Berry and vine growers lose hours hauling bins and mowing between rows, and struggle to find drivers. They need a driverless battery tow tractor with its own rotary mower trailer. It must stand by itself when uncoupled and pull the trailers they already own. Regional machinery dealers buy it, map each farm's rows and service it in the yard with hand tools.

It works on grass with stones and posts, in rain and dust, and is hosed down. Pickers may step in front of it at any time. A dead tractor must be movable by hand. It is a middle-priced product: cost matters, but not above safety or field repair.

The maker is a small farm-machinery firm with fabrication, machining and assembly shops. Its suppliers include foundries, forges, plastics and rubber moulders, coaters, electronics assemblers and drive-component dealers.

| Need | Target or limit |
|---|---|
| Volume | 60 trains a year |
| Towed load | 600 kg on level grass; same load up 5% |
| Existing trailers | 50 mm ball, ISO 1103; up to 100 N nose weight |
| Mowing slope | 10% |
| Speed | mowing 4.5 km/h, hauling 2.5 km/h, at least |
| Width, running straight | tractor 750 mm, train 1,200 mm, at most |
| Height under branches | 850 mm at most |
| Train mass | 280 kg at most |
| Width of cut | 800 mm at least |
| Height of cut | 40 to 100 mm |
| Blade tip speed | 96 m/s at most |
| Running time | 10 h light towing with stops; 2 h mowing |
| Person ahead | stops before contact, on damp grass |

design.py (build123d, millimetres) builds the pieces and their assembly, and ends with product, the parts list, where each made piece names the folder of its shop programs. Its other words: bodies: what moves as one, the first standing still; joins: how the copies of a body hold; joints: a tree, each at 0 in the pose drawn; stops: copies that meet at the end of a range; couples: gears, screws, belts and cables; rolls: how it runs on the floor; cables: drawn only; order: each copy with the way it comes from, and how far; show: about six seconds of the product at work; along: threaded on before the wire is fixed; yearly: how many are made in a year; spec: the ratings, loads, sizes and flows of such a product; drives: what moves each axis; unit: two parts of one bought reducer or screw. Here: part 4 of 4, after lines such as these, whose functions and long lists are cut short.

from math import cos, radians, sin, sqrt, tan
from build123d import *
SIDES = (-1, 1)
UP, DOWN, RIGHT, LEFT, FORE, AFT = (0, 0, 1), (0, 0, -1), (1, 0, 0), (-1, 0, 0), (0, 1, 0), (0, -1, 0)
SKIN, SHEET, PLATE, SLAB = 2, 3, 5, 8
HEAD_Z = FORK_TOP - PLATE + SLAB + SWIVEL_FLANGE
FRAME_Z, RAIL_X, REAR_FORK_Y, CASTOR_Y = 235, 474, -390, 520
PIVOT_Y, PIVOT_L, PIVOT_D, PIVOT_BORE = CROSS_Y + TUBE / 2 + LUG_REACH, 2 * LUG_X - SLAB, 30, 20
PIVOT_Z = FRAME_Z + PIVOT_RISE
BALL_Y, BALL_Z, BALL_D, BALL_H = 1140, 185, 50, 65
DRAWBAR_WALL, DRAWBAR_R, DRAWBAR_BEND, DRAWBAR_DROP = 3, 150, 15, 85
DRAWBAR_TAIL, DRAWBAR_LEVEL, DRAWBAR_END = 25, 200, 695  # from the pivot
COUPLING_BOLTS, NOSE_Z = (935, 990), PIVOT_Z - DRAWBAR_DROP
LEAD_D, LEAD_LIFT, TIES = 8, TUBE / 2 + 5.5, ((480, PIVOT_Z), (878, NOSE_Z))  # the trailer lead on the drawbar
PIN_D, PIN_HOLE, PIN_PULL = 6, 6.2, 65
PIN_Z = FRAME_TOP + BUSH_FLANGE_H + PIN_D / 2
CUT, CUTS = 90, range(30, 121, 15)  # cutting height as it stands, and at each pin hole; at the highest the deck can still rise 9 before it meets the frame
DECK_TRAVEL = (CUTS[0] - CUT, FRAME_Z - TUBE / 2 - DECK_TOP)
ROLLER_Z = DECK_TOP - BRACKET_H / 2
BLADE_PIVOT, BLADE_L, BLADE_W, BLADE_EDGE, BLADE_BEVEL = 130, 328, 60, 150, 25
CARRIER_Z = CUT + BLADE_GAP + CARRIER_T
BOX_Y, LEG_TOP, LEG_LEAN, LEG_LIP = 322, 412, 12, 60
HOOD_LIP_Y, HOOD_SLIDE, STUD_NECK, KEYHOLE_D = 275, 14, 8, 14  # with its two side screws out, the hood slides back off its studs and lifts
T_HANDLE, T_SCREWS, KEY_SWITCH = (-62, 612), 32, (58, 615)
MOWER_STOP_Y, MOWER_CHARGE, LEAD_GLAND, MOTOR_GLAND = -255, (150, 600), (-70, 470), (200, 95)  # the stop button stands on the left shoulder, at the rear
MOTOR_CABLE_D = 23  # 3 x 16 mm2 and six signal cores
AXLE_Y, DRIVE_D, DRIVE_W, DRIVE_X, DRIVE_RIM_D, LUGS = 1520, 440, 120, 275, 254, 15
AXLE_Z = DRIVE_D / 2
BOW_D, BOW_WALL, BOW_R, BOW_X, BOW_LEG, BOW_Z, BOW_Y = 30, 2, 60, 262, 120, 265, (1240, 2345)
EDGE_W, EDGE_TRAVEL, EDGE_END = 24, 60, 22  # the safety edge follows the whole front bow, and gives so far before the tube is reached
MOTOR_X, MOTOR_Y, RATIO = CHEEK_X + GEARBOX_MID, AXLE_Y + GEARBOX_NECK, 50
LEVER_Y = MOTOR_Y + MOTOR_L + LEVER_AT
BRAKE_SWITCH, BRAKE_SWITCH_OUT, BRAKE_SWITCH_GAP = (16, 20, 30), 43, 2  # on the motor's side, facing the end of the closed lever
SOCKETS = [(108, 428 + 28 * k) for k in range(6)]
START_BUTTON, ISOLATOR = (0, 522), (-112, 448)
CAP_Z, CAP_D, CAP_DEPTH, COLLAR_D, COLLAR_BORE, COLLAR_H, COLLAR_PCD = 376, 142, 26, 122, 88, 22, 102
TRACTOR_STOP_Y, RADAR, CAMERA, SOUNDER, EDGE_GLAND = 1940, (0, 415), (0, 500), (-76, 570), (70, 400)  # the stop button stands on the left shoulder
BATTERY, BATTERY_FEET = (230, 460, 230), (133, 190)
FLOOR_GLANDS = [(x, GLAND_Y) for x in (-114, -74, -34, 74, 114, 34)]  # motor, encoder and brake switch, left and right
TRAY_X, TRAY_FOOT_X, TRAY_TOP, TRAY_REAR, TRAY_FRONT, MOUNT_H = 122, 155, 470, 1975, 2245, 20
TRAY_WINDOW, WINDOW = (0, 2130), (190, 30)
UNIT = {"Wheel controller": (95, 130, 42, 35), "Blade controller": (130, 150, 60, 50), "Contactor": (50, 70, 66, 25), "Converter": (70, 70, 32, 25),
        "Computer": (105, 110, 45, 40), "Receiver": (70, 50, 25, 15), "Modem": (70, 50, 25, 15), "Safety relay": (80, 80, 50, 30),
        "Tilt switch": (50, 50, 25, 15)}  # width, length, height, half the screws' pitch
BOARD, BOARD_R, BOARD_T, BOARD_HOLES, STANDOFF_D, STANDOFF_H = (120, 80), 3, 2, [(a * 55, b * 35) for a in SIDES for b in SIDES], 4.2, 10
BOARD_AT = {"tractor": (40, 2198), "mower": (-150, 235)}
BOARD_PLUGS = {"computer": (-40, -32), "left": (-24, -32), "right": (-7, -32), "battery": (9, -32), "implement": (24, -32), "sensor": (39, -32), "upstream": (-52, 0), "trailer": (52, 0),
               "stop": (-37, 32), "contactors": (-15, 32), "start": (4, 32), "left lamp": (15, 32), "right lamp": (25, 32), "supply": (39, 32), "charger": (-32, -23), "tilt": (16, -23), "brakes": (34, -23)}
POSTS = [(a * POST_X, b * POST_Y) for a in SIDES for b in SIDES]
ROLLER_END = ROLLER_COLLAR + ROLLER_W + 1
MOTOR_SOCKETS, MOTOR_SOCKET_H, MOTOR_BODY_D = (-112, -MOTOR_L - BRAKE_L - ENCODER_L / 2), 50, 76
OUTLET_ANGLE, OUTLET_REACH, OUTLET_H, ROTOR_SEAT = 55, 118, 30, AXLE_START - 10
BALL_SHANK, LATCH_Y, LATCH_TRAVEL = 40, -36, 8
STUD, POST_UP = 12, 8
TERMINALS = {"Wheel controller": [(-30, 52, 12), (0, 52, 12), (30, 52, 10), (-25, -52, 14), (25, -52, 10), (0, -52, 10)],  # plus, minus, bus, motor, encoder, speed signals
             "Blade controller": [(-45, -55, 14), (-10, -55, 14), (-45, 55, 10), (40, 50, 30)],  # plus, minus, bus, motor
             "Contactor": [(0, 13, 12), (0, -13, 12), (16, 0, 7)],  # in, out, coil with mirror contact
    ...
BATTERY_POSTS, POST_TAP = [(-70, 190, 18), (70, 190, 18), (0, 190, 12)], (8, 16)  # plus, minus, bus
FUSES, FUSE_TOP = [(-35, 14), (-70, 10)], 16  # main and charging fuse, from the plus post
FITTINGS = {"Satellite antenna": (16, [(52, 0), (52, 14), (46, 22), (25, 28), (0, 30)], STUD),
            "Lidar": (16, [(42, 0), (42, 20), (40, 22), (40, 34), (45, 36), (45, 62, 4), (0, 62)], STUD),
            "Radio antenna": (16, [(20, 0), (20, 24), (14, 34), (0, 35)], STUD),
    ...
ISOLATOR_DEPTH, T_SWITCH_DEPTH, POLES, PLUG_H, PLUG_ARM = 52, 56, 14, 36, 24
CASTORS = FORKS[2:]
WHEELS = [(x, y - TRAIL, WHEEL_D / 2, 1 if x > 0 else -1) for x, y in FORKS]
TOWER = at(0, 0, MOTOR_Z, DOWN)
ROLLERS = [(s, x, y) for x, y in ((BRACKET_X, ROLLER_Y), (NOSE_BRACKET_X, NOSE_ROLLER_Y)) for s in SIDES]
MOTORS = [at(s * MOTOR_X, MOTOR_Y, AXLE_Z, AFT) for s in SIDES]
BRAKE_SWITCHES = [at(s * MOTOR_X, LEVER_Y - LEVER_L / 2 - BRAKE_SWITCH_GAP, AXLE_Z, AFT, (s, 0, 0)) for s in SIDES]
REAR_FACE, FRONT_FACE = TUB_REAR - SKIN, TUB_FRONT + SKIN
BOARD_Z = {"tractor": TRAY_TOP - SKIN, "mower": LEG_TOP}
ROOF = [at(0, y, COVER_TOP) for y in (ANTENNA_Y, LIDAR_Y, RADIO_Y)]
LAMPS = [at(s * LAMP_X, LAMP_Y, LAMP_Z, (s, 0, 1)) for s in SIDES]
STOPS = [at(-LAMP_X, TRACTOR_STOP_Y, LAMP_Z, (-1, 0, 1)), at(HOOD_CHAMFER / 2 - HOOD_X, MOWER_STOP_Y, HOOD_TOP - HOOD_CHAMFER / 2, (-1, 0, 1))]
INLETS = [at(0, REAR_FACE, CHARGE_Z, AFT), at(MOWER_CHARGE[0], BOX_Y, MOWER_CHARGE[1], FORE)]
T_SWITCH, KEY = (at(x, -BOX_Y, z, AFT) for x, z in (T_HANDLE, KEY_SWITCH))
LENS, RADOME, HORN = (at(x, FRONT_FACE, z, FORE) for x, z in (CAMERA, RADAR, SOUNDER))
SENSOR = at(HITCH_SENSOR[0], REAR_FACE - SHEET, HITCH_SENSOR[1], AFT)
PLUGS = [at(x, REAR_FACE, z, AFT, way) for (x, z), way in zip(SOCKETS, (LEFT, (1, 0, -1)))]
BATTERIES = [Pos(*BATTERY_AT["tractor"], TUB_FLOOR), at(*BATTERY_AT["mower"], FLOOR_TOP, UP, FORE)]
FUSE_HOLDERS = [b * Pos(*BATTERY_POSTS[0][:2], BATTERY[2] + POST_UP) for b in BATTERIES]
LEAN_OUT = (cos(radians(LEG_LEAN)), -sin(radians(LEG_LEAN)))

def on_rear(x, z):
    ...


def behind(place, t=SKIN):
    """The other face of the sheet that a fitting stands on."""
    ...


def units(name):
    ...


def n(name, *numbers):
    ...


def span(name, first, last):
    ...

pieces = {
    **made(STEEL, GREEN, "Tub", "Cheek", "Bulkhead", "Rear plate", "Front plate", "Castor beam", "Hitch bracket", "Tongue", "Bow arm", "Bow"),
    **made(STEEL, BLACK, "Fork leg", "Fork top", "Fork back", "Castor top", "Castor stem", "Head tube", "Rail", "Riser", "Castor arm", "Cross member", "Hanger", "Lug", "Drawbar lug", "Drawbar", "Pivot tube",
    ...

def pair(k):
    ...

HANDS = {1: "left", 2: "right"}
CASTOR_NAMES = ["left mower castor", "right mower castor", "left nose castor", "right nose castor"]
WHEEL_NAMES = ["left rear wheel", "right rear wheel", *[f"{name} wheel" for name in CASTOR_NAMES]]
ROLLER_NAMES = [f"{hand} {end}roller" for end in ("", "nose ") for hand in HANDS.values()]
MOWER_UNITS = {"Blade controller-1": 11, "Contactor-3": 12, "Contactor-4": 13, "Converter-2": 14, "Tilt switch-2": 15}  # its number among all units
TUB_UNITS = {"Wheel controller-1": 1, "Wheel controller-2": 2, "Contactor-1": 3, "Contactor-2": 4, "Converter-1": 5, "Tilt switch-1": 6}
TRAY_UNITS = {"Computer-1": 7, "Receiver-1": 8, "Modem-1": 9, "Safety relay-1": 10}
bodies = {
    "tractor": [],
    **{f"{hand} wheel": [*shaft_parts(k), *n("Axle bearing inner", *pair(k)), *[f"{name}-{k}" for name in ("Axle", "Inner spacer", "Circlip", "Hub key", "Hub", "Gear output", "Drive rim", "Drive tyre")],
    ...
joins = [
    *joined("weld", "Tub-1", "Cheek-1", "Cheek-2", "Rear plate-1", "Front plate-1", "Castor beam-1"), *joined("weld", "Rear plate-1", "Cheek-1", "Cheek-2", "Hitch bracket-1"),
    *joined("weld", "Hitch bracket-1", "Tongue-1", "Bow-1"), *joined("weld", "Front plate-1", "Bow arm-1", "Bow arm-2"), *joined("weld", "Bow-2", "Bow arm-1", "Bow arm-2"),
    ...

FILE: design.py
def hinge(name, on, point, axis, **more):
    return {"name": name, "type": "hinge", "on": on, "moves": name, "at": list(point), "axis": list(axis), **more}


joints = [
    *[hinge(f"{hand} wheel", "tractor", (s * DRIVE_X, AXLE_Y, AXLE_Z), LEFT) for s, hand in zip(SIDES, HANDS.values())],
    *[hinge(f"{hand} rotor", "tractor", (s * MOTOR_X, MOTOR_Y, AXLE_Z), FORE) for s, hand in zip(SIDES, HANDS.values())],
    *[hinge(f"{hand} brake release", "tractor", (s * MOTOR_X, LEVER_Y, AXLE_Z), (s, 0, 0), range=[0, 90], holds_by=[f"Brake lever-{k}", f"Brake-{k}"]) for s, (k, hand) in zip(SIDES, HANDS.items())],
    {"name": "hitch", "type": "ball", "on": "tractor", "moves": "drawbar", "at": [0, BALL_Y, BALL_Z], "axis": list(UP), "range": {"tilt": [-15, 15], "lean": [-15, 15], "turn": [-60, 60]}},
    {"name": "coupling latch", "type": "slide", "on": "drawbar", "moves": "coupling latch", "at": [0, BALL_Y + LATCH_Y, BALL_Z], "axis": list(AFT), "range": [0, LATCH_TRAVEL], "holds_by": ["Coupling latch-1", "Coupling-1"]},
    {**hinge("drawbar pivot", "drawbar", (0, PIVOT_Y, PIVOT_Z), LEFT, range=[-10, 20]), "moves": "mower"},
    *[hinge(name, "mower" if k < 2 else "tractor", (*CASTORS[k], HEAD_Z), UP) for k, name in enumerate(CASTOR_NAMES)],
    *[hinge(name, "mower" if k < 2 else CASTOR_NAMES[k - 2], WHEELS[k][:3], LEFT) for k, name in enumerate(WHEEL_NAMES)],
    {"name": "deck height", "type": "slide", "on": "mower", "moves": "deck", "at": [*POSTS[0], FRAME_Z], "axis": list(UP), "range": list(DECK_TRAVEL), "comes_out": True,
     "after": {f"pin {k}": PIN_PULL for k in range(1, 5)}, "holds_by": ["Height pin-1", "Post bush-1"]},
    # each pin is kept in by a sprung ball at its tip, which isn't drawn
    *[{"name": f"pin {k}", "type": "slide", "on": "deck", "moves": f"pin {k}", "at": [x, y, PIN_Z], "axis": list(RIGHT if x > 0 else LEFT), "range": [0, PIN_PULL], "comes_out": True} for k, (x, y) in enumerate(POSTS, 1)],
    *[hinge(name, "deck", (s * (x + ROLLER_END / 2), y, ROLLER_Z), LEFT) for name, (s, x, y) in zip(ROLLER_NAMES, ROLLERS)],
    hinge("spindle", "deck", (0, 0, CARRIER_Z), DOWN),  # clockwise from above: the blades' drag tightens the end bolt, and the motor's torque the rotor screw
    *[hinge(f"blade {k}", "spindle", (s * BLADE_PIVOT, 0, CUT + PLATE / 2), UP, slack=True) for k, s in enumerate(SIDES, 1)],
    hinge("isolator", "tractor", (ISOLATOR[0], REAR_FACE, ISOLATOR[1]), AFT, range=[0, 90], holds_by=["Isolator knob-1", "Isolator plate-1"]),
    # the T-handle is kept in by its switch's bayonet, which isn't drawn
    hinge("battery switch", "mower", (T_HANDLE[0], -BOX_Y, T_HANDLE[1]), AFT, range=[0, 90], holds_by=["T-handle-1", "Battery switch-1"]),
    {"name": "charge cap", "type": "slide", "on": "tractor", "moves": "charge cap", "at": [0, REAR_FACE, CAP_Z], "axis": list(AFT), "range": [0, 25], "comes_out": True, "holds_by": ["Charge cap-1", "O-ring-1"]},
    {"name": "socket cap", "type": "slide", "on": "mower", "moves": "socket cap", "at": [MOWER_CHARGE[0], BOX_Y, MOWER_CHARGE[1]], "axis": list(FORE), "range": [0, 15], "comes_out": True, "holds_by": ["Socket cap-1", "Charge socket-2"]},
]


def put(copies, way=None, travel=40, **more):
    return {"put": copies if isinstance(copies, list) else [copies], **({"from": list(way), "travel": travel} if way else {}), **more}


def group(name, *steps):
    return {"group": name, "steps": list(steps)}


def back(way):
    return tuple(-v for v in way)


def both_sides(name, first, travel=40, inward=False):
    """Two copies, the left one first, each from its own side."""
    return [put(f"{name}-{first + k}", (-s if inward else s, 0, 0), travel) for k, s in enumerate(SIDES)]


def bearing(kind, k, way, travel=40):
    return put([f"{kind} bearing outer-{k}", f"{kind} bearing inner-{k}"], way, travel)


def fitted(copy, nut, way, travel=60):
    return [put(copy, way, travel), put(nut, back(way), travel)]


def unit_steps(table):
    return [put(list(table), UP, 100), put([c for k in table.values() for c in n("Unit screw", *pair(k))], DOWN, 20)]


def wheel_steps(k):
    out = (WHEELS[k - 1][3], 0, 0)
    return [group(f"wheel {k}", put([f"Rim-{k}", f"Tyre-{k}"]), *[bearing("Wheel", j, (s, 0, 0)) for j, s in zip(pair(k), SIDES)], *both_sides("Wheel bush", 2 * k - 1, 50)),
            put(f"@wheel {k}", DOWN, 200), put(f"Wheel washer-{k}", out), put(f"Wheel bolt-{k}", out, 140), put(f"Wheel nut-{k}", back(out), 24)]


def castor_steps(k):
    return [put(f"Swivel bush-{2 * k - 1}", DOWN), put(f"Swivel bush-{2 * k}", UP),
            group(f"fork {k}", put(f"Castor top-{k}"), put(f"Castor stem-{k}", DOWN, 100), put(n("Fork leg", *pair(k + 2)), DOWN)),
            put(f"@fork {k}", DOWN, 100), put(f"Castor cap-{k}", UP), put(f"Cap screw-{k}", UP), *wheel_steps(k + 2)]


def end_steps(k, out):
    return [put(f"{name}-{k}", out) for name in ("End washer", "End lock washer", "End bolt")]


def drive_steps(k, out):
    inward = back(out)
    return [put([f"{name}-{k}" for name in ("Gear case", "Gear output", "Gear input")], path=[[-12 * out[0], 0, 0], [0, 0, -200]]),
            group(f"cartridge {k}", put(f"Cartridge housing-{k}"), bearing("Axle", 2 * k, inward, 60), put([f"Outer spacer-{k}", f"Inner spacer-{k}"], inward), bearing("Axle", 2 * k - 1, inward),
                  put(f"Axle-{k}", out, 150), put(f"Circlip-{k}", inward, 100), put(f"Shaft seal-{k}", out, 50), put([f"Drive key-{k}", f"Hub key-{k}"], FORE, 20)),
            put(f"@cartridge {k}", out, 110), put(span("Cartridge screw", 4 * k - 3, 4 * k), out), put(f"Hub-{k}", out, 50), *end_steps(k, out),
            put([f"{name}-{k}" for name in ("Wheel stator", "Wheel rotor", "Brake", "Brake lever", "Brake switch", "Encoder")], path=[[0, 60, 0], [0, 0, -200]]),
            put(span("Motor screw", 4 * k - 3, 4 * k), path=[[0, 210, 0], [0, 0, -200]])]


def roller_steps(first):
    return [*[step for name, travel in (("Roller sleeve", 40), ("Roller", 50), ("Roller washer", 20), ("Roller bolt", 90)) for step in both_sides(name, first, travel)], *both_sides("Roller nut", first, 22, inward=True)]


def battery_steps(k):
    return [put(f"Battery-{k}", UP, 80), put(span("Battery screw", 4 * k - 3, 4 * k), UP), put(f"Fuse holder-{k}", UP), put(f"Fuse bolt-{k}", UP)]


def stop_steps(k):
    return [put(f"Flange ring M22-{k}", (-1, 0, 1), 20), *fitted(f"Stop button-{k}", f"Panel nut M22-{k}", (-1, 0, 1), 45)]


order = [
    # Mower frame
    put("Rail-1"), put(n("Cross member", 1, 2), RIGHT), put("Rail-2", RIGHT), put(n("Hanger", 1, 2), UP, 60), put(n("Riser", 1, 2), FORE), put(n("Castor arm", 1, 2), FORE), put(n("Head tube", 1, 2), FORE),
    put(n("Lug", 1, 2), AFT), put(n("Drawbar lug", 1, 2), FORE), put(n("Fork back", 1, 2), AFT), put(span("Fork leg", 1, 4), AFT, 80), put(n("Fork top", 1, 2), UP),
    put(span("Rivet nut", 1, 4), UP), put(span("Foot", 1, 4), UP), put(span("Foot bolt", 1, 4), UP),
    put(n("Lug bolt", 1, 2), RIGHT, 30), put(n("Lug nut", 1, 2), LEFT, 25),
    group("drawbar", put("Drawbar-1"), put("Pivot tube-1", RIGHT, 80), put("Pivot sleeve-1", RIGHT, 100), put("Crush sleeve-1", FORE, 110), put("Crush sleeve-2", FORE, 60),
          put(["Coupling-1", "Coupling latch-1"], UP, 60), put(n("Coupling bolt", 1, 2), RIGHT, 80), put(n("Coupling nut", 1, 2), LEFT)),
    put("@drawbar", FORE, 60), put("Pivot bolt-1", RIGHT, 140), put("Pivot nut-1", LEFT),
    # Mower housing
    group("vent panel", put("Vent panel-1"), put(n("Panel foot nut", 1, 2), UP, 10), put("Vent screen-1", FORE), put("Battery switch-1", FORE, 60), put(n("Switch screw", 1, 2), AFT), put("T-handle-1", AFT),
          put("Flange ring M22-5", AFT), *fitted("Key switch-1", "Panel nut M22-5", AFT)),
    group("hood front", put("Hood front-1"), put(n("Panel foot nut", 3, 4), UP, 10), *both_sides("Hood nut", 1, 10, inward=True), put("Flange ring M32-2", FORE),
          *fitted(["Charge socket-2", "Gland-8"], ["Panel nut M32-2", "Panel nut M16-8"], FORE), put("Socket cap-1", FORE)),
    group("hood", put("Hood-1"), put("Hood seal-1", AFT, 70), put("Hood seal-2", FORE, 70), *stop_steps(2)),
    group("housing", put("Housing floor-1"), put(span("Floor nut", 1, 4), UP), put([*span("Battery nut", 5, 8), *span("Standoff", 5, 8)], DOWN), *fitted("Motor gland-1", "Panel nut M32-3", DOWN),
          *unit_steps(MOWER_UNITS), put("Control board-2", UP), put(span("Board screw", 5, 8), UP), *battery_steps(2),
          put(["@vent panel"], UP), put(["@hood front"], UP), put(span("Panel foot screw", 1, 4), DOWN)),
    *both_sides("Housing leg", 1, 130), *[put(n("Foot screw", *pair(k)), (0, s * LEAN_OUT[0], LEAN_OUT[1]), 15) for k, s in enumerate(SIDES, 1)],
    put("@housing", UP, 60), put(span("Floor screw", 1, 4), DOWN), put(span("Hood stud", 1, 6), UP), put(span("Hood screw", 1, 6), DOWN),
    put("@hood", path=[[0, -HOOD_SLIDE, 0], [0, 0, 340]]), *both_sides("Hood side screw", 1),
    # Deck
    group("carrier", put("Carrier plate-1"), *[step for k in (1, 2) for step in (group(f"blade {k}", put(f"Blade bush-{k}"), put(f"Blade-{k}", UP)), put(f"@blade {k}", DOWN))],
          put(n("Blade bolt", 1, 2), DOWN, 50), put(n("Blade washer", 1, 2), UP), put(n("Blade nut", 1, 2), UP)),
    group("spindle", put("Spindle housing-1"), bearing("Spindle", 2, UP, 120), put(["Spindle outer spacer-1", "Spindle inner spacer-1"], UP, 100), bearing("Spindle", 1, UP),
          put("Spindle-1", UP, 140), put("Drive key-3", RIGHT, 20), put("Blade key-1", path=[[5, 0, 0], [0, 0, -40]]), put("Spindle seal-1", DOWN, 50)),
    group("deck", put("Deck top-1"), put("Skirt-1", DOWN), put(["Motor plate-1", *n("Deck rib", 1, 2), *span("Post", 1, 4)], UP), put(n("Roller bracket", 1, 2), AFT), put("Nose bracket-1", FORE),
          *fitted("Deck bolt-1", "Deck nut-1", UP, 30), *fitted("Deck bolt-2", "Deck nut-2", DOWN, 30),
          put("@spindle", UP, 110), put("Motor ring-1", UP, 100), put(["Blade stator-1", "Blade rotor-1"], UP, 100), put(span("Spindle screw", 1, 4), DOWN, 90), put("Blade hub-1", DOWN, 50), *end_steps(3, DOWN),
          put("Rotor lock washer-1", UP, 60), put("Rotor screw-1", UP, 80), put("Motor plug-1", UP),
          put("@carrier", DOWN, 60), put(span("Carrier bolt", 1, 4), DOWN), *roller_steps(1), *roller_steps(3)),
    put(span("Post bush", 1, 4), UP, 60), put("@deck", DOWN, 170), put(n("Height pin", 1, 2), LEFT, PIN_PULL), put(n("Height pin", 3, 4), RIGHT, PIN_PULL),
    *wheel_steps(1), *wheel_steps(2), *castor_steps(1), *castor_steps(2),
    # Tractor
    group("tray", put("Tray-1"), put(span("Standoff", 1, 4), DOWN, 20), put("Window trim-1", UP), *unit_steps(TRAY_UNITS), put("Control board-1", UP), put(span("Board screw", 1, 4), UP)),
    group("rear panel", put("Rear panel-1"), *both_sides("Cover nut", 7, 10, inward=True), put(n("Face nut", 1, 2), FORE), put(n("Face screw", 1, 2), AFT),
          put([*span("Flange ring M16", 6, 11), "Flange ring M22-3", "Flange ring M32-1"], AFT),
          *fitted(span("Socket", 1, 6), span("Panel nut M16", 14, 19), AFT), *fitted("Start button-1", "Panel nut M22-3", AFT),
          *fitted(["Isolator plate-1", "Isolator knob-1"], "Isolator block-1", AFT), put(n("Isolator screw", 1, 2), FORE),
          *fitted("Charge socket-1", "Panel nut M32-1", AFT), put("Charge collar-1", AFT), put(span("Collar screw", 1, 3), FORE), put("O-ring-1", AFT)),
    group("front panel", put("Front panel-1"), *both_sides("Cover nut", 9, 10, inward=True), put(n("Flange ring M22", 4, 6, 7), FORE),
          *fitted(["Camera-1", "Safety radar-1", "Sounder-1", "Gland-7"], [*n("Panel nut M22", 4, 6, 7), "Panel nut M16-7"], FORE)),
    group("cover", put("Cover-1"), put(n("Cover seal", 1, 2), DOWN), put(n("Side seal", 1, 2), DOWN, 100), put([*span("Flange ring M16", 1, 3), *n("Screw ring", 1, 2)], UP),
          *fitted(["Satellite antenna-1", "Lidar-1", "Radio antenna-1"], span("Panel nut M16", 9, 11), UP), put(n("Lidar screw", 1, 2), DOWN), *stop_steps(1),
          *[step for k, s in enumerate(SIDES, 1) for step in (put(f"Flange ring M16-{3 + k}", (s, 0, 1), 20), *fitted(f"Lamp-{k}", f"Panel nut M16-{11 + k}", (s, 0, 1), 20))]),
    group("tractor", put("Tub-1"), put(["Rear plate-1", "Front plate-1", "Castor beam-1", *n("Bulkhead", 1, 2)], DOWN), put(n("Cheek", 1, 2), DOWN), *both_sides("Nose head tube", 1), put("Hitch bracket-1", AFT), put("Tongue-1", AFT, 110),
          put("Bow-1", AFT), put(n("Bow arm", 1, 2), FORE), put("Bow-2", FORE), put(span("Tube plug", 1, 4), DOWN), put("Safety edge-1", FORE),
          put(span("Belly nut", 1, 4), UP), put(span("Battery nut", 1, 4), DOWN), put(span("Cover nut", 1, 3), RIGHT, 10), put(span("Cover nut", 4, 6), LEFT, 10),
          *fitted(span("Gland", 1, 6), span("Panel nut M16", 1, 6), DOWN), *unit_steps(TUB_UNITS), put(span("Rubber mount", 1, 4), UP), put(span("Mount screw", 1, 4), DOWN),
          *battery_steps(1), put("@tray", UP, 100), put(span("Tray screw", 1, 4), UP),
          *drive_steps(1, LEFT), *drive_steps(2, RIGHT), put("Belly guard-1", DOWN, 200), put(span("Belly screw", 1, 4), DOWN), *castor_steps(3), *castor_steps(4),
          *fitted("Tow ball-1", "Ball nut-1", UP, 50),
          put(n("Tub seal", 1, 2), UP, 60), put("@rear panel", AFT, 70), put("@front panel", FORE, 50), put("Sill-1", AFT), put(n("End screw", 1, 2), AFT), put(n("End screw", 3, 4), FORE),
          put("Hitch sensor-1", AFT), put(n("Sensor screw", 1, 2), AFT), put(["Charge cap-1", "Link plug-1", *n("Plug", 1, 2)], AFT),
          put("@cover", UP, 360), put(n("Cover screw", 1, 2, 3, 7, 9), LEFT, 15), put(n("Cover screw", 4, 5, 6, 8, 10), RIGHT, 15),
          *[step for k, s in enumerate(SIDES, 1) for step in (put([f"Drive rim-{k}", f"Drive tyre-{k}"], (s, 0, 0), 60), *[put(span(name, 4 * k - 3, 4 * k), (s, 0, 0)) for name in ("Rim lock washer", "Rim bolt")])]),
    put("@tractor", DOWN, 60, aside={"Coupling latch-1": [0, -LATCH_TRAVEL, 0]}),
    put(n("Cable tie", 1, 2), in_place="tied"),
]


# ---------------------------------------------------------------- cables

RED, DARK, GREY = "red plastic", "black rubber", "#6f7478 plastic"
BEND_RATIO = 3.3  # a cable's bend radius over its diameter
SIDE_LANE, OUTER_LANE, BEHIND_BATTERY, BEFORE_BATTERY, LOOP_Y = 134, 148, 1378, 1935, 1440  # ways past the tractor's battery


def to(**sizes):
    """A cable's next corner: what isn't named stays."""
    return sizes


def over(point):
    return to(x=point[0], y=point[1])


def laid(body, d, start, *corners):
    """The points of a cable that runs straight from corner to corner, with a bend at each."""
    points = [Vector(start)]
    for c in corners:
        points.append(Vector([c.get(k, v) for k, v in zip("xyz", points[-1])] if isinstance(c, dict) else c))
    ways = [(b - a).normalized() for a, b in zip(points, points[1:])]
    stations = [(points[0], ways[0])]
    for corner, before, after in zip(points[1:], ways, ways[1:]):
        setback = BEND_RATIO * d * tan(radians(before.get_angle(after) / 2))
        stations += [(corner - before * setback, before), (corner + after * setback, after)]
    return [[body, [round(v, 2) for v in p], [round(v, 3) for v in w]] for p, w in [*stations, (points[-1], ways[-1])]]


def hung(before, stations, after):
    """The points of a cable that hangs freely through (body, point) stations, between two points that are laid."""
    points = [Vector(p) for p in (before[1], *[p for _, p in stations], after[1])]
    return [[body, list(here), [round(v, 3) for v in ((here - a).normalized() + (b - here).normalized()).normalized()]] for (body, _), a, here, b in zip(stations, points, points[1:], points[2:])]


def cable(d, finish, through):
    return {"d": d, "finish": finish, "through": through}


def wire(body, d, finish, start, *corners):
    return cable(d, finish, laid(body, d, start, *corners))


def arch(body, d, finish, start, z, end, *corners):
    """Up or down to z, across, and down onto a terminal."""
    return wire(body, d, finish, start, to(z=z), *corners, over(end), end)


def drooping(d, finish, first, stations, last):
    return cable(d, finish, [*first, *hung(first[-1], stations, last[0]), *last])


def terminals(name, k=0):
    x, y, z = units(name)[k].position
    return [(x + a, y + b, z + UNIT[name][2] + POST_UP) for a, b, _ in TERMINALS[name]]


def board_plugs(where):
    return {name: (BOARD_AT[where][0] + x, BOARD_AT[where][1] + y, BOARD_Z[where] + STANDOFF_H + BOARD_T) for name, (x, y) in BOARD_PLUGS.items()}


def point(place, x, y, z):
    return tuple((place * Pos(x, y, z)).position)


def back_of(place, name):
    return point(place, 0, 0, -FITTINGS[name][2])


def battery_terminals(k):
    """Main fuse, charging fuse, minus and bus."""
    return [*[point(FUSE_HOLDERS[k], 0, y, FUSE_TOP) for y, _ in FUSES], *[point(BATTERIES[k], x, y, BATTERY[2] + POST_UP) for x, y, _ in BATTERY_POSTS[1:]]]


def charge_pins(k):
    return [point(INLETS[k], s * 6, 0, -FITTINGS["Charge socket"][2]) for s in SIDES]


def inhibit_pins(k):
    return point(INLETS[k], 0, 8, -FITTINGS["Charge socket"][2])

def tractor_cables():
    t, board, window = "tractor", board_plugs("tractor"), TRAY_WINDOW[1]
    main_fuse, charge_fuse, minus, bus = battery_terminals(0)
    first, second = (terminals("Contactor", k) for k in (0, 1))
    converter, computer, receiver, modem, relay = (terminals(name) for name in ("Converter", "Computer", "Receiver", "Modem", "Safety relay"))
    left, right = (terminals("Wheel controller", k) for k in (0, 1))
    isolator = [point(behind(on_rear(*ISOLATOR)), s * POLES, 0, ISOLATOR_DEPTH) for s in SIDES]
    sockets = [back_of(on_rear(*p), "Socket") for p in SOCKETS]
    lamps = [(back_of(place, "Lamp"), point(place, 0, 0, -45), board[f"{hand} lamp"]) for place, hand in zip(LAMPS, HANDS.values())]
    return [
        # 48 V
        wire(t, 7, RED, main_fuse, to(z=602), to(y=BEFORE_BATTERY - 10), to(z=isolator[0][2]), to(x=isolator[0][0]), isolator[0]),
        wire(t, 7, RED, first[0], to(z=432), to(x=-108, y=2120), to(y=1965), to(x=-OUTER_LANE + 8, y=1890, z=495), to(y=BEHIND_BATTERY + 8), to(x=isolator[1][0], z=isolator[1][2]), isolator[1]),
        arch(t, 7, RED, first[1], 421, second[0]), arch(t, 7, RED, second[1], 421, left[0]), arch(t, 7, RED, second[1], 428, right[0]),
        arch(t, 7, DARK, minus, 588, right[1], to(y=BEFORE_BATTERY), to(z=440)), arch(t, 7, DARK, right[1], 398, left[1], to(x=0, y=2050)),
        arch(t, 7, RED, first[0], 440, converter[0]), arch(t, 7, DARK, right[1], 398, converter[1]),
        *[wire(t, 5, finish, pin, to(y=BEHIND_BATTERY), to(z=z), to(x=end[0], y=LOOP_Y), over(end), end) for finish, pin, z, end in zip((RED, DARK), charge_pins(0), (594, 580), (charge_fuse, minus))],
        # wheel motors and brakes, encoders
        *[arch(t, d, finish, point(motor, 0, MOTOR_SOCKET_H, socket), high, end, to(x=x, y=y - run), to(y=y - run + 42, z=low), to(y=y), to(z=405))
          for k, (motor, controller) in enumerate(zip(MOTORS, (left, right)))
          for (d, finish, high, run, low), socket, (x, y), end in zip(((8, DARK, 302, 95, 262), (5, GREY, 288, 70, 272)), MOTOR_SOCKETS, FLOOR_GLANDS[3 * k:], controller[3:])],
        # 12 V, bus, brakes, coils and mirror contacts, up through the tray
        arch(t, 5, RED, converter[2], 445, board["supply"], to(x=75, y=window), to(z=500), to(z=518), to(y=2200)), arch(t, 4, RED, converter[3], 457, computer[0], to(x=-70, y=window), to(z=545)),
        *[arch(t, 4, GREY, contactor[2], 450, board["contactors"], to(x=x, y=window), to(z=z)) for contactor, x, z in ((first, -40, 512), (second, -20, 505))],
        arch(t, 5, GREY, left[2], 405, board["left"], to(x=0, y=window), to(z=505)), arch(t, 5, GREY, right[2], 410, board["right"], to(x=30, y=window), to(z=505)),
        arch(t, 4, GREY, bus, 580, board["battery"]), arch(t, 4, GREY, computer[2], 540, board["computer"]), arch(t, 10, GREY, relay[0], 564, board["upstream"]),
        # navigation
        arch(t, 4, DARK, computer[4], 542, receiver[0]), arch(t, 4, DARK, computer[5], 542, modem[0]),
        # the cover's leads lie in loops on the battery, long enough to lift the cover off and unplug them
        arch(t, 4, DARK, back_of(ROOF[0], "Satellite antenna"), 602, receiver[1], to(x=20, y=LOOP_Y + 50), to(x=52), to(y=1800), to(x=22), to(y=1620), to(x=97, y=1590, z=614), to(y=1960)),
        arch(t, 5, DARK, back_of(ROOF[1], "Lidar"), 601, computer[6], to(x=-12, y=LOOP_Y + 50), to(x=-48), to(y=1950)),
        arch(t, 4, DARK, back_of(ROOF[2], "Radio antenna"), 592, modem[1], to(x=25, y=1880), to(y=1620, z=570), to(x=90), to(y=2030)),
        wire(t, 5, GREY, back_of(STOPS[0], "Stop button"), point(STOPS[0], 0, 0, -58), to(y=LOOP_Y + 30), to(x=-30), to(y=2060), to(x=-5, y=2130, z=582), over(board["stop"]), board["stop"]),
        wire(t, 4, DARK, back_of(LENS, "Camera"), to(y=2234), to(x=-25, z=530), to(z=590), to(x=-70, y=2150), over(computer[1]), computer[1]),
        # brake switches, tilt switch and charging socket in the stop loop; the wheels' speeds, the lidar's safety outputs and the sounder on the relay
        *[wire(t, 4, GREY, point(switch, BRAKE_SWITCH_OUT + 2, 0, BRAKE_SWITCH[2]), to(y=1700), to(z=278), to(x=x), to(y=y), to(z=z), to(x=lane, y=2060),
               to(y=window), to(z=high), over(board["brakes"]), board["brakes"])
          for switch, (x, y), z, lane, high in zip(BRAKE_SWITCHES, FLOOR_GLANDS[2::3], (440, 450), (53, 63), (503, 510))],
        arch(t, 4, GREY, terminals("Tilt switch")[0], 402, board["tilt"], to(x=SIDE_LANE, y=BEHIND_BATTERY + 14), to(y=BEFORE_BATTERY), to(y=2150, z=496), to(x=76, y=2188)),
        wire(t, 4, GREY, inhibit_pins(0), to(y=1360), to(x=-SIDE_LANE, y=BEHIND_BATTERY + 14), to(y=BEFORE_BATTERY), to(y=2151, z=497), to(x=-26), to(y=2182), over(board["charger"]), board["charger"]),
        *[arch(t, 4, GREY, controller[5], z, end, to(x=x, y=window), to(z=552)) for controller, z, x, end in zip((left, right), (412, 436), (-84, -55), relay[5:])],
        arch(t, 4, DARK, point(ROOF[1], -5, 0, -STUD), 592, relay[4], to(x=-22, y=LOOP_Y + 80), to(x=-58), to(y=1950)),
        wire(t, 4, DARK, back_of(HORN, "Sounder"), over(relay[3]), relay[3]),
        # radar, safety edge, start button and lamps
        wire(t, 4, DARK, back_of(RADOME, "Safety radar"), to(y=TRAY_FRONT + 7), to(x=relay[1][0], z=470), to(z=545), over(relay[1]), relay[1]),
        arch(t, 5, DARK, (EDGE_GLAND[0], BOW_Y[1] + 26, BOW_Z + EDGE_W / 2), EDGE_GLAND[1], relay[2], to(y=TRAY_FRONT + 6), to(z=548), to(x=-30)),
        wire(t, 4, GREY, back_of(on_rear(*START_BUTTON), "Start button"), to(y=1352), to(x=-SIDE_LANE, y=BEHIND_BATTERY, z=535), to(y=2120), to(x=-60, y=2150, z=568), over(board["start"]), board["start"]),
        *[wire(t, 3, GREY, start, inward, to(x=s * 92, y=1970, z=598), to(y=1780), to(x=s * 128, z=560), to(y=2090), to(x=end[0], y=end[1], z=556), end) for s, (start, inward, end) in zip(SIDES, lamps)],
        # rear sockets: trailer, hitch sensor, two on the implement bus, service; the top one only parks the link plug
        *[wire(t, d, GREY, start, to(y=1352), to(x=lane, y=BEHIND_BATTERY + 14), to(y=BEFORE_BATTERY), to(y=2060, z=z), over(end), end)
          for d, start, lane, z, end in ((LEAD_D, sockets[0], OUTER_LANE, 510, board["trailer"]), (5, sockets[1], SIDE_LANE, 520, board["sensor"]), (5, sockets[2], OUTER_LANE, 532, board["implement"]), (5, sockets[4], SIDE_LANE, 553, computer[3]))],
        wire(t, 4, GREY, sockets[2], to(y=1340), to(z=sockets[3][2]), sockets[3]),
        # hitch sensor
        drooping(5, GREY, laid(t, 5, point(PLUGS[1], PLUG_ARM, 0, PLUG_H), point(PLUGS[1], PLUG_ARM + 2, 0, PLUG_H))[:1], [(t, (136, 1272, 408)), (t, (119, 1284, 358))],
                 laid(t, 5, point(SENSOR, 0, 20, 12), point(SENSOR, 0, 11, 12))[1:]),
    ]


def mower_cables():
    m, board = "mower", board_plugs("mower")
    main_fuse, charge_fuse, minus, bus = battery_terminals(1)
    first, second = (terminals("Contactor", k) for k in (2, 3))
    controller, converter = terminals("Blade controller"), terminals("Converter", 1)
    switch = [point(T_SWITCH, s * POLES, 0, -T_SWITCH_DEPTH) for s in SIDES]
    outlet = [point(TOWER, r * cos(radians(OUTLET_ANGLE)), r * sin(radians(OUTLET_ANGLE)), -OUTLET_H) for r in (OUTLET_REACH + 20, OUTLET_REACH)]
    plug = laid("tractor", LEAD_D, point(PLUGS[0], PLUG_ARM, 0, PLUG_H), point(PLUGS[0], PLUG_ARM + 2, 0, PLUG_H))[:1]
    loop = [("tractor", p) for p in ((15, 1264, 396), (-34, 1242, 345), (-20, 1203, 280))] + [("drawbar", p) for p in ((35, 1165, 213), (66, 1110, 160), (66, 1045, 150), (48, 975, 198), (13, 925, 218))]
    knee = PIVOT_Y + DRAWBAR_LEVEL + (DRAWBAR_R + LEAD_LIFT) * tan(radians(DRAWBAR_BEND / 2))
    tied = laid("drawbar", LEAD_D, (0, TIES[1][0] + 5, NOSE_Z + LEAD_LIFT), to(y=knee + DRAWBAR_DROP / tan(radians(DRAWBAR_BEND))), to(y=knee, z=PIVOT_Z + LEAD_LIFT), to(y=TIES[0][0] - 5))
    bight = [("drawbar", (-25, 420, PIVOT_Z + 38)), (m, (-110, 420, 385)), (m, (-90, 410, 455))]  # slack for the drawbar's whole swing, and for setting it down on the ground
    inside = laid(m, LEAD_D, (LEAD_GLAND[0], BOX_Y + 30, LEAD_GLAND[1]), to(y=board["upstream"][1]), over(board["upstream"]), board["upstream"])
    return [
        # 48 V
        arch(m, 9, DARK, minus, 685, controller[1]), arch(m, 9, RED, first[1], 520, second[0]), arch(m, 9, RED, second[1], 520, controller[0]),
        *[wire(m, 9, RED, start, to(z=z), to(x=end[0], y=-232), to(z=end[2]), end) for start, z, end in ((main_fuse, 705, switch[0]), (first[0], 700, switch[1]))],
        arch(m, 7, RED, first[0], 514, converter[0], to(x=-130, y=192)), arch(m, 7, DARK, controller[1], 540, converter[1], to(x=-20, y=205)),
        *[wire(m, 5, finish, pin, to(y=270), to(z=z), to(y=y), over(end), end) for finish, pin, z, y, end in zip((RED, DARK), charge_pins(1), (688, 714), (-100, 60), (charge_fuse, minus))],
        # 12 V, bus, coils and mirror contacts, key switch and stop button, whose lead is long enough to stand the hood beside the mower
        arch(m, 5, RED, converter[2], 490, board["supply"]), arch(m, 4, GREY, controller[2], 552, board["left"]),
        *[arch(m, 4, GREY, contactor[2], z, board["contactors"], to(y=y)) for contactor, y, z in ((first, 180, 503), (second, 190, 526))],
        arch(m, 4, GREY, bus, 670, board["battery"], to(x=-215, y=-20), to(y=70)),
        arch(m, 4, GREY, terminals("Tilt switch", 1)[0], 482, board["tilt"]), wire(m, 4, GREY, inhibit_pins(1), to(y=250), over(board["charger"]), board["charger"]),
        # one link carries the stop channels over the empty brake plug, and one turns them back
        *[arch(m, 1.5, GREY, point(Pos(board[plug]), -x, -y, 0), 445, point(Pos(board[plug]), x, y, 0)) for plug, x, y in (("brakes", 6, 0), ("trailer", 0, 6))],
        wire(m, 4, GREY, back_of(KEY, "Key switch"), to(y=-240), to(z=725), over(board["start"]), board["start"]),
        wire(m, 5, GREY, back_of(STOPS[1], "Stop button"), point(STOPS[1], 0, 0, -62), to(y=-215, z=630), to(z=440), to(x=200), to(z=480), to(x=-245), to(y=150), over(board["stop"]), board["stop"]),
        # blade motor: three phases, Hall sensors and thermistor, in a loop for the deck's travel
        drooping(MOTOR_CABLE_D, DARK, laid(m, MOTOR_CABLE_D, controller[3], to(z=560), over(MOTOR_GLAND), to(z=LEG_TOP - 30)),
                 [(m, (207, 78, 297)), *[("deck", p) for p in ((245, -5, 220), (272, -100, 208), (250, -167, 213), (195, -197, 228), (135, -180, 250))]], laid("deck", MOTOR_CABLE_D, *outlet)),
        # trailer lead: bus, both stop channels, the mower's two coil feeds and its mirror contacts, in a loop beside the ball and along the drawbar
        cable(LEAD_D, "#3a3d40 plastic", [*plug, *hung(plug[0], loop, tied[0]), *tied, *hung(tied[-1], bight, inside[0]), *inside]),
    ]


# Rails, alike on tractor and mower:
#   48 V: the 51.2 V, 60 Ah battery (100 A), through the 70 A fuse on its plus post, the isolator or battery switch and two contactors in series. The tractor draws 25 A,
#         44 A at peak, in 10 mm2 cable; the mower 51 A, 100 A for a second at the start, in 16 mm2. The converters' links are 10 mm2 too, so that the same fuse guards them.
#         The charging socket (25 A) hangs on the 30 A fuse of the same post, in 6 mm2.
#   12 V: the converter (10 A), ahead of the contactors: computer (1.7 A) with lidar (1 A), and behind the control board's 6.3 A fuse 4.7 A on the tractor: four contactor coils (1.6 A),
#         two wheel brakes (1.8 A), safety relay with radar and sounder (0.8 A), hitch sensor, tilt switch, lamps and logic (0.5 A).
#   5 V:  the computer's USB ports: receiver, modem, camera.    3.3 V: the control board's regulator (0.1 A): its controller and CAN transceiver.
# Drives:
#   each wheel motor (22 A at peak) and its spring brake: its wheel controller (30 A, brake output), by the 8 mm cable through a floor gland;
#   each encoder, with Hall sensors and thermistor: the same controller, by the 5 mm cable through the next gland; the controller passes both speed signals on to the safety relay;
#   blade motor (51 A, 133 A for seconds), with Hall sensors and thermistor: the blade controller (150 A), by the 23 mm cable of 3 x 16 mm2 through the motor gland.
# Controllers, batteries, hitch sensor, safety relay and computer share the control board's CAN bus; antennas go to receiver and modem, the lidar's data and the camera to the computer,
# start button, key switch and lamps to the control boards.
# Stop loop: the safety relay sends two pulsed channels through the tractor's stop button, charging socket, tilt switch and both brake switches, then by the trailer lead through the mower's
# stop button, charging socket and tilt switch, and back; a short between any two cores trips it. So nothing runs with a charger plugged in, a brake released or a machine tipped by 8 degrees.
# Each of these has a lead to its plug on the control board, the brake switches' through the inner floor glands. Without a trailer the link plug closes the loops.
# Radar, lidar, safety edge and sounder each have a lead to the relay, and the relay one of 20 cores to the board.
# Outputs: one for each of the four contactor coils, so that the blade can be cut alone; one for the wheel brakes; one for the sounder. A contactor whose mirror contact stays open bars the next start.
# With the relay open the motors are dead, the wheel brakes close and the blade controller brakes its motor.
# Fields: the radar's stop field is 1.4 m wide and reaches 1.5 m ahead, from the ground up; its warning field, to 3 m, only slows the train. The lidar's field lies along both sides of the train,
# and the relay widens it on the inside of a turn, by the wheels' speeds, over all the ground that the mower will cross.
# Blade: the relay feeds it only at rest or going forward on a radius of 7.6 m or more (15 degrees at the hitch), where its tips stay 45 inside the strip that the radar has scanned.
# In tighter turns and for 2.5 m after them it is off, and the train creeps at 0.2 m/s with the sounder on. The relay cuts the drives when both wheels turn backward, as the hood hides the ground behind.
# Restart: after radar or lidar the relay closes again by itself, once the fields have been clear and the sounder has warned for 3 s. The radar is never muted:
# shoots that hang into the rows are cut back. Stop loop and edge latch until the start button is pressed; the relay then waits in the same way for the user to leave the lidar's field.
# Speed and slope: only the drive wheels brake. The relay allows 1.38 m/s only while the mower's contactors answer it, and 0.8 m/s with any other trailer. The computer reads the slope from the
# receiver's inertial sensor: beyond 5% it slows the mower to 0.8 m/s, as far as 10%, and tows no other trailer. On damp grass the stop then takes 1.1 m with the mower and 0.9 m with 600 kg in tow.
# Nose weight: trailers stand on their own wheels, with 10 kg on the ball at most (the mower has 3). The castors then lift at 83 N m a wheel up a 5% slope; the controllers ramp the speed,
# hold the forward torque to 75 and back off when the nose rises. Under a heavier nose the tilt switch cuts the drives. The full peak serves braking and turning.
# No fans: both boxes are cooled through their aluminium sheet (tractor 80 W, 12 K; mower 130 W, 13 K), and the mower's breathes through the vents under its eave.
# Both machines have the same board; the mower's takes the trailer lead on its upstream plug, has links on its trailer and brake plugs and leaves computer, second motor, implement, sensor and lamps empty.
# A cable of several cores is one line, and lugs and plugs at its ends aren't drawn
cables = tractor_cables() + mower_cables()

product = {
    "name": "Driverless electric tow tractor with rotary mower trailer",
    "yearly": 60,
    "pieces": pieces, "bodies": bodies, "joins": joins, "joints": joints,
    "stops": [{"joint": "deck height", "at": DECK_TRAVEL[1], "between": ["Deck top-1", "Cross member-1"]}],
    "couples": [{"follows": f"{hand} rotor", "drive": f"{hand} wheel", "ratio": s * RATIO, "between": [f"Gear input-{k}", f"Gear output-{k}"], "unit": True} for s, (k, hand) in zip(SIDES, HANDS.items())],
    "drives": [*[{"joint": f"{hand} wheel", "by": [f"Wheel stator-{k}", f"Wheel rotor-{k}"], "rated": 97, "peak": 130, "speed": 360, "brake": True} for k, hand in HANDS.items()],
               {"joint": "spindle", "by": ["Blade stator-1", "Blade rotor-1"], "rated": 11.5, "peak": 30, "speed": 10800}],
    "rolls": {"along": list(FORE), "wheels": [*[[f"{hand} wheel", f"Drive tyre-{k}"] for k, hand in HANDS.items()], *[[name, f"Tyre-{k}"] for k, name in enumerate(WHEEL_NAMES, 1)]]},
    "order": order,
    "cables": cables,
    "show": [{"move": {"spindle": 720}, "seconds": 0.6}, {"move": {"roll": 700, "spindle": 2880}, "seconds": 1.8, "steady": True},
             {"move": {"roll": 1000, "hitch.turn": 30, "deck height": CUTS[-1] - CUT, **{name: -25 for name in CASTOR_NAMES}}, "seconds": 1.3},
             {"move": {"roll": 1300, "hitch.turn": 0, "deck height": 0, **{name: 0 for name in CASTOR_NAMES}}, "seconds": 1.3}, {"move": {"roll": 1700, "spindle": 4320}, "seconds": 1}],
    "spec": {"grams": 252000,
             "volts": 48, "mates": [["Hub-1", "PCD 100"]],
             "loads": [{"on": "Tow ball-1", "newtons": 820, "way": list(AFT), "at": [0, BALL_Y, BALL_Z]},  # a snatch, the most that the drive tyres grip; the steady pull is 680 N at most, and the rated 600 kg in tow take 350 N of it on level grass
                       {"on": "Tow ball-1", "newtons": 100, "way": list(DOWN), "at": [0, BALL_Y, BALL_Z]}]},  # the greatest nose weight
}
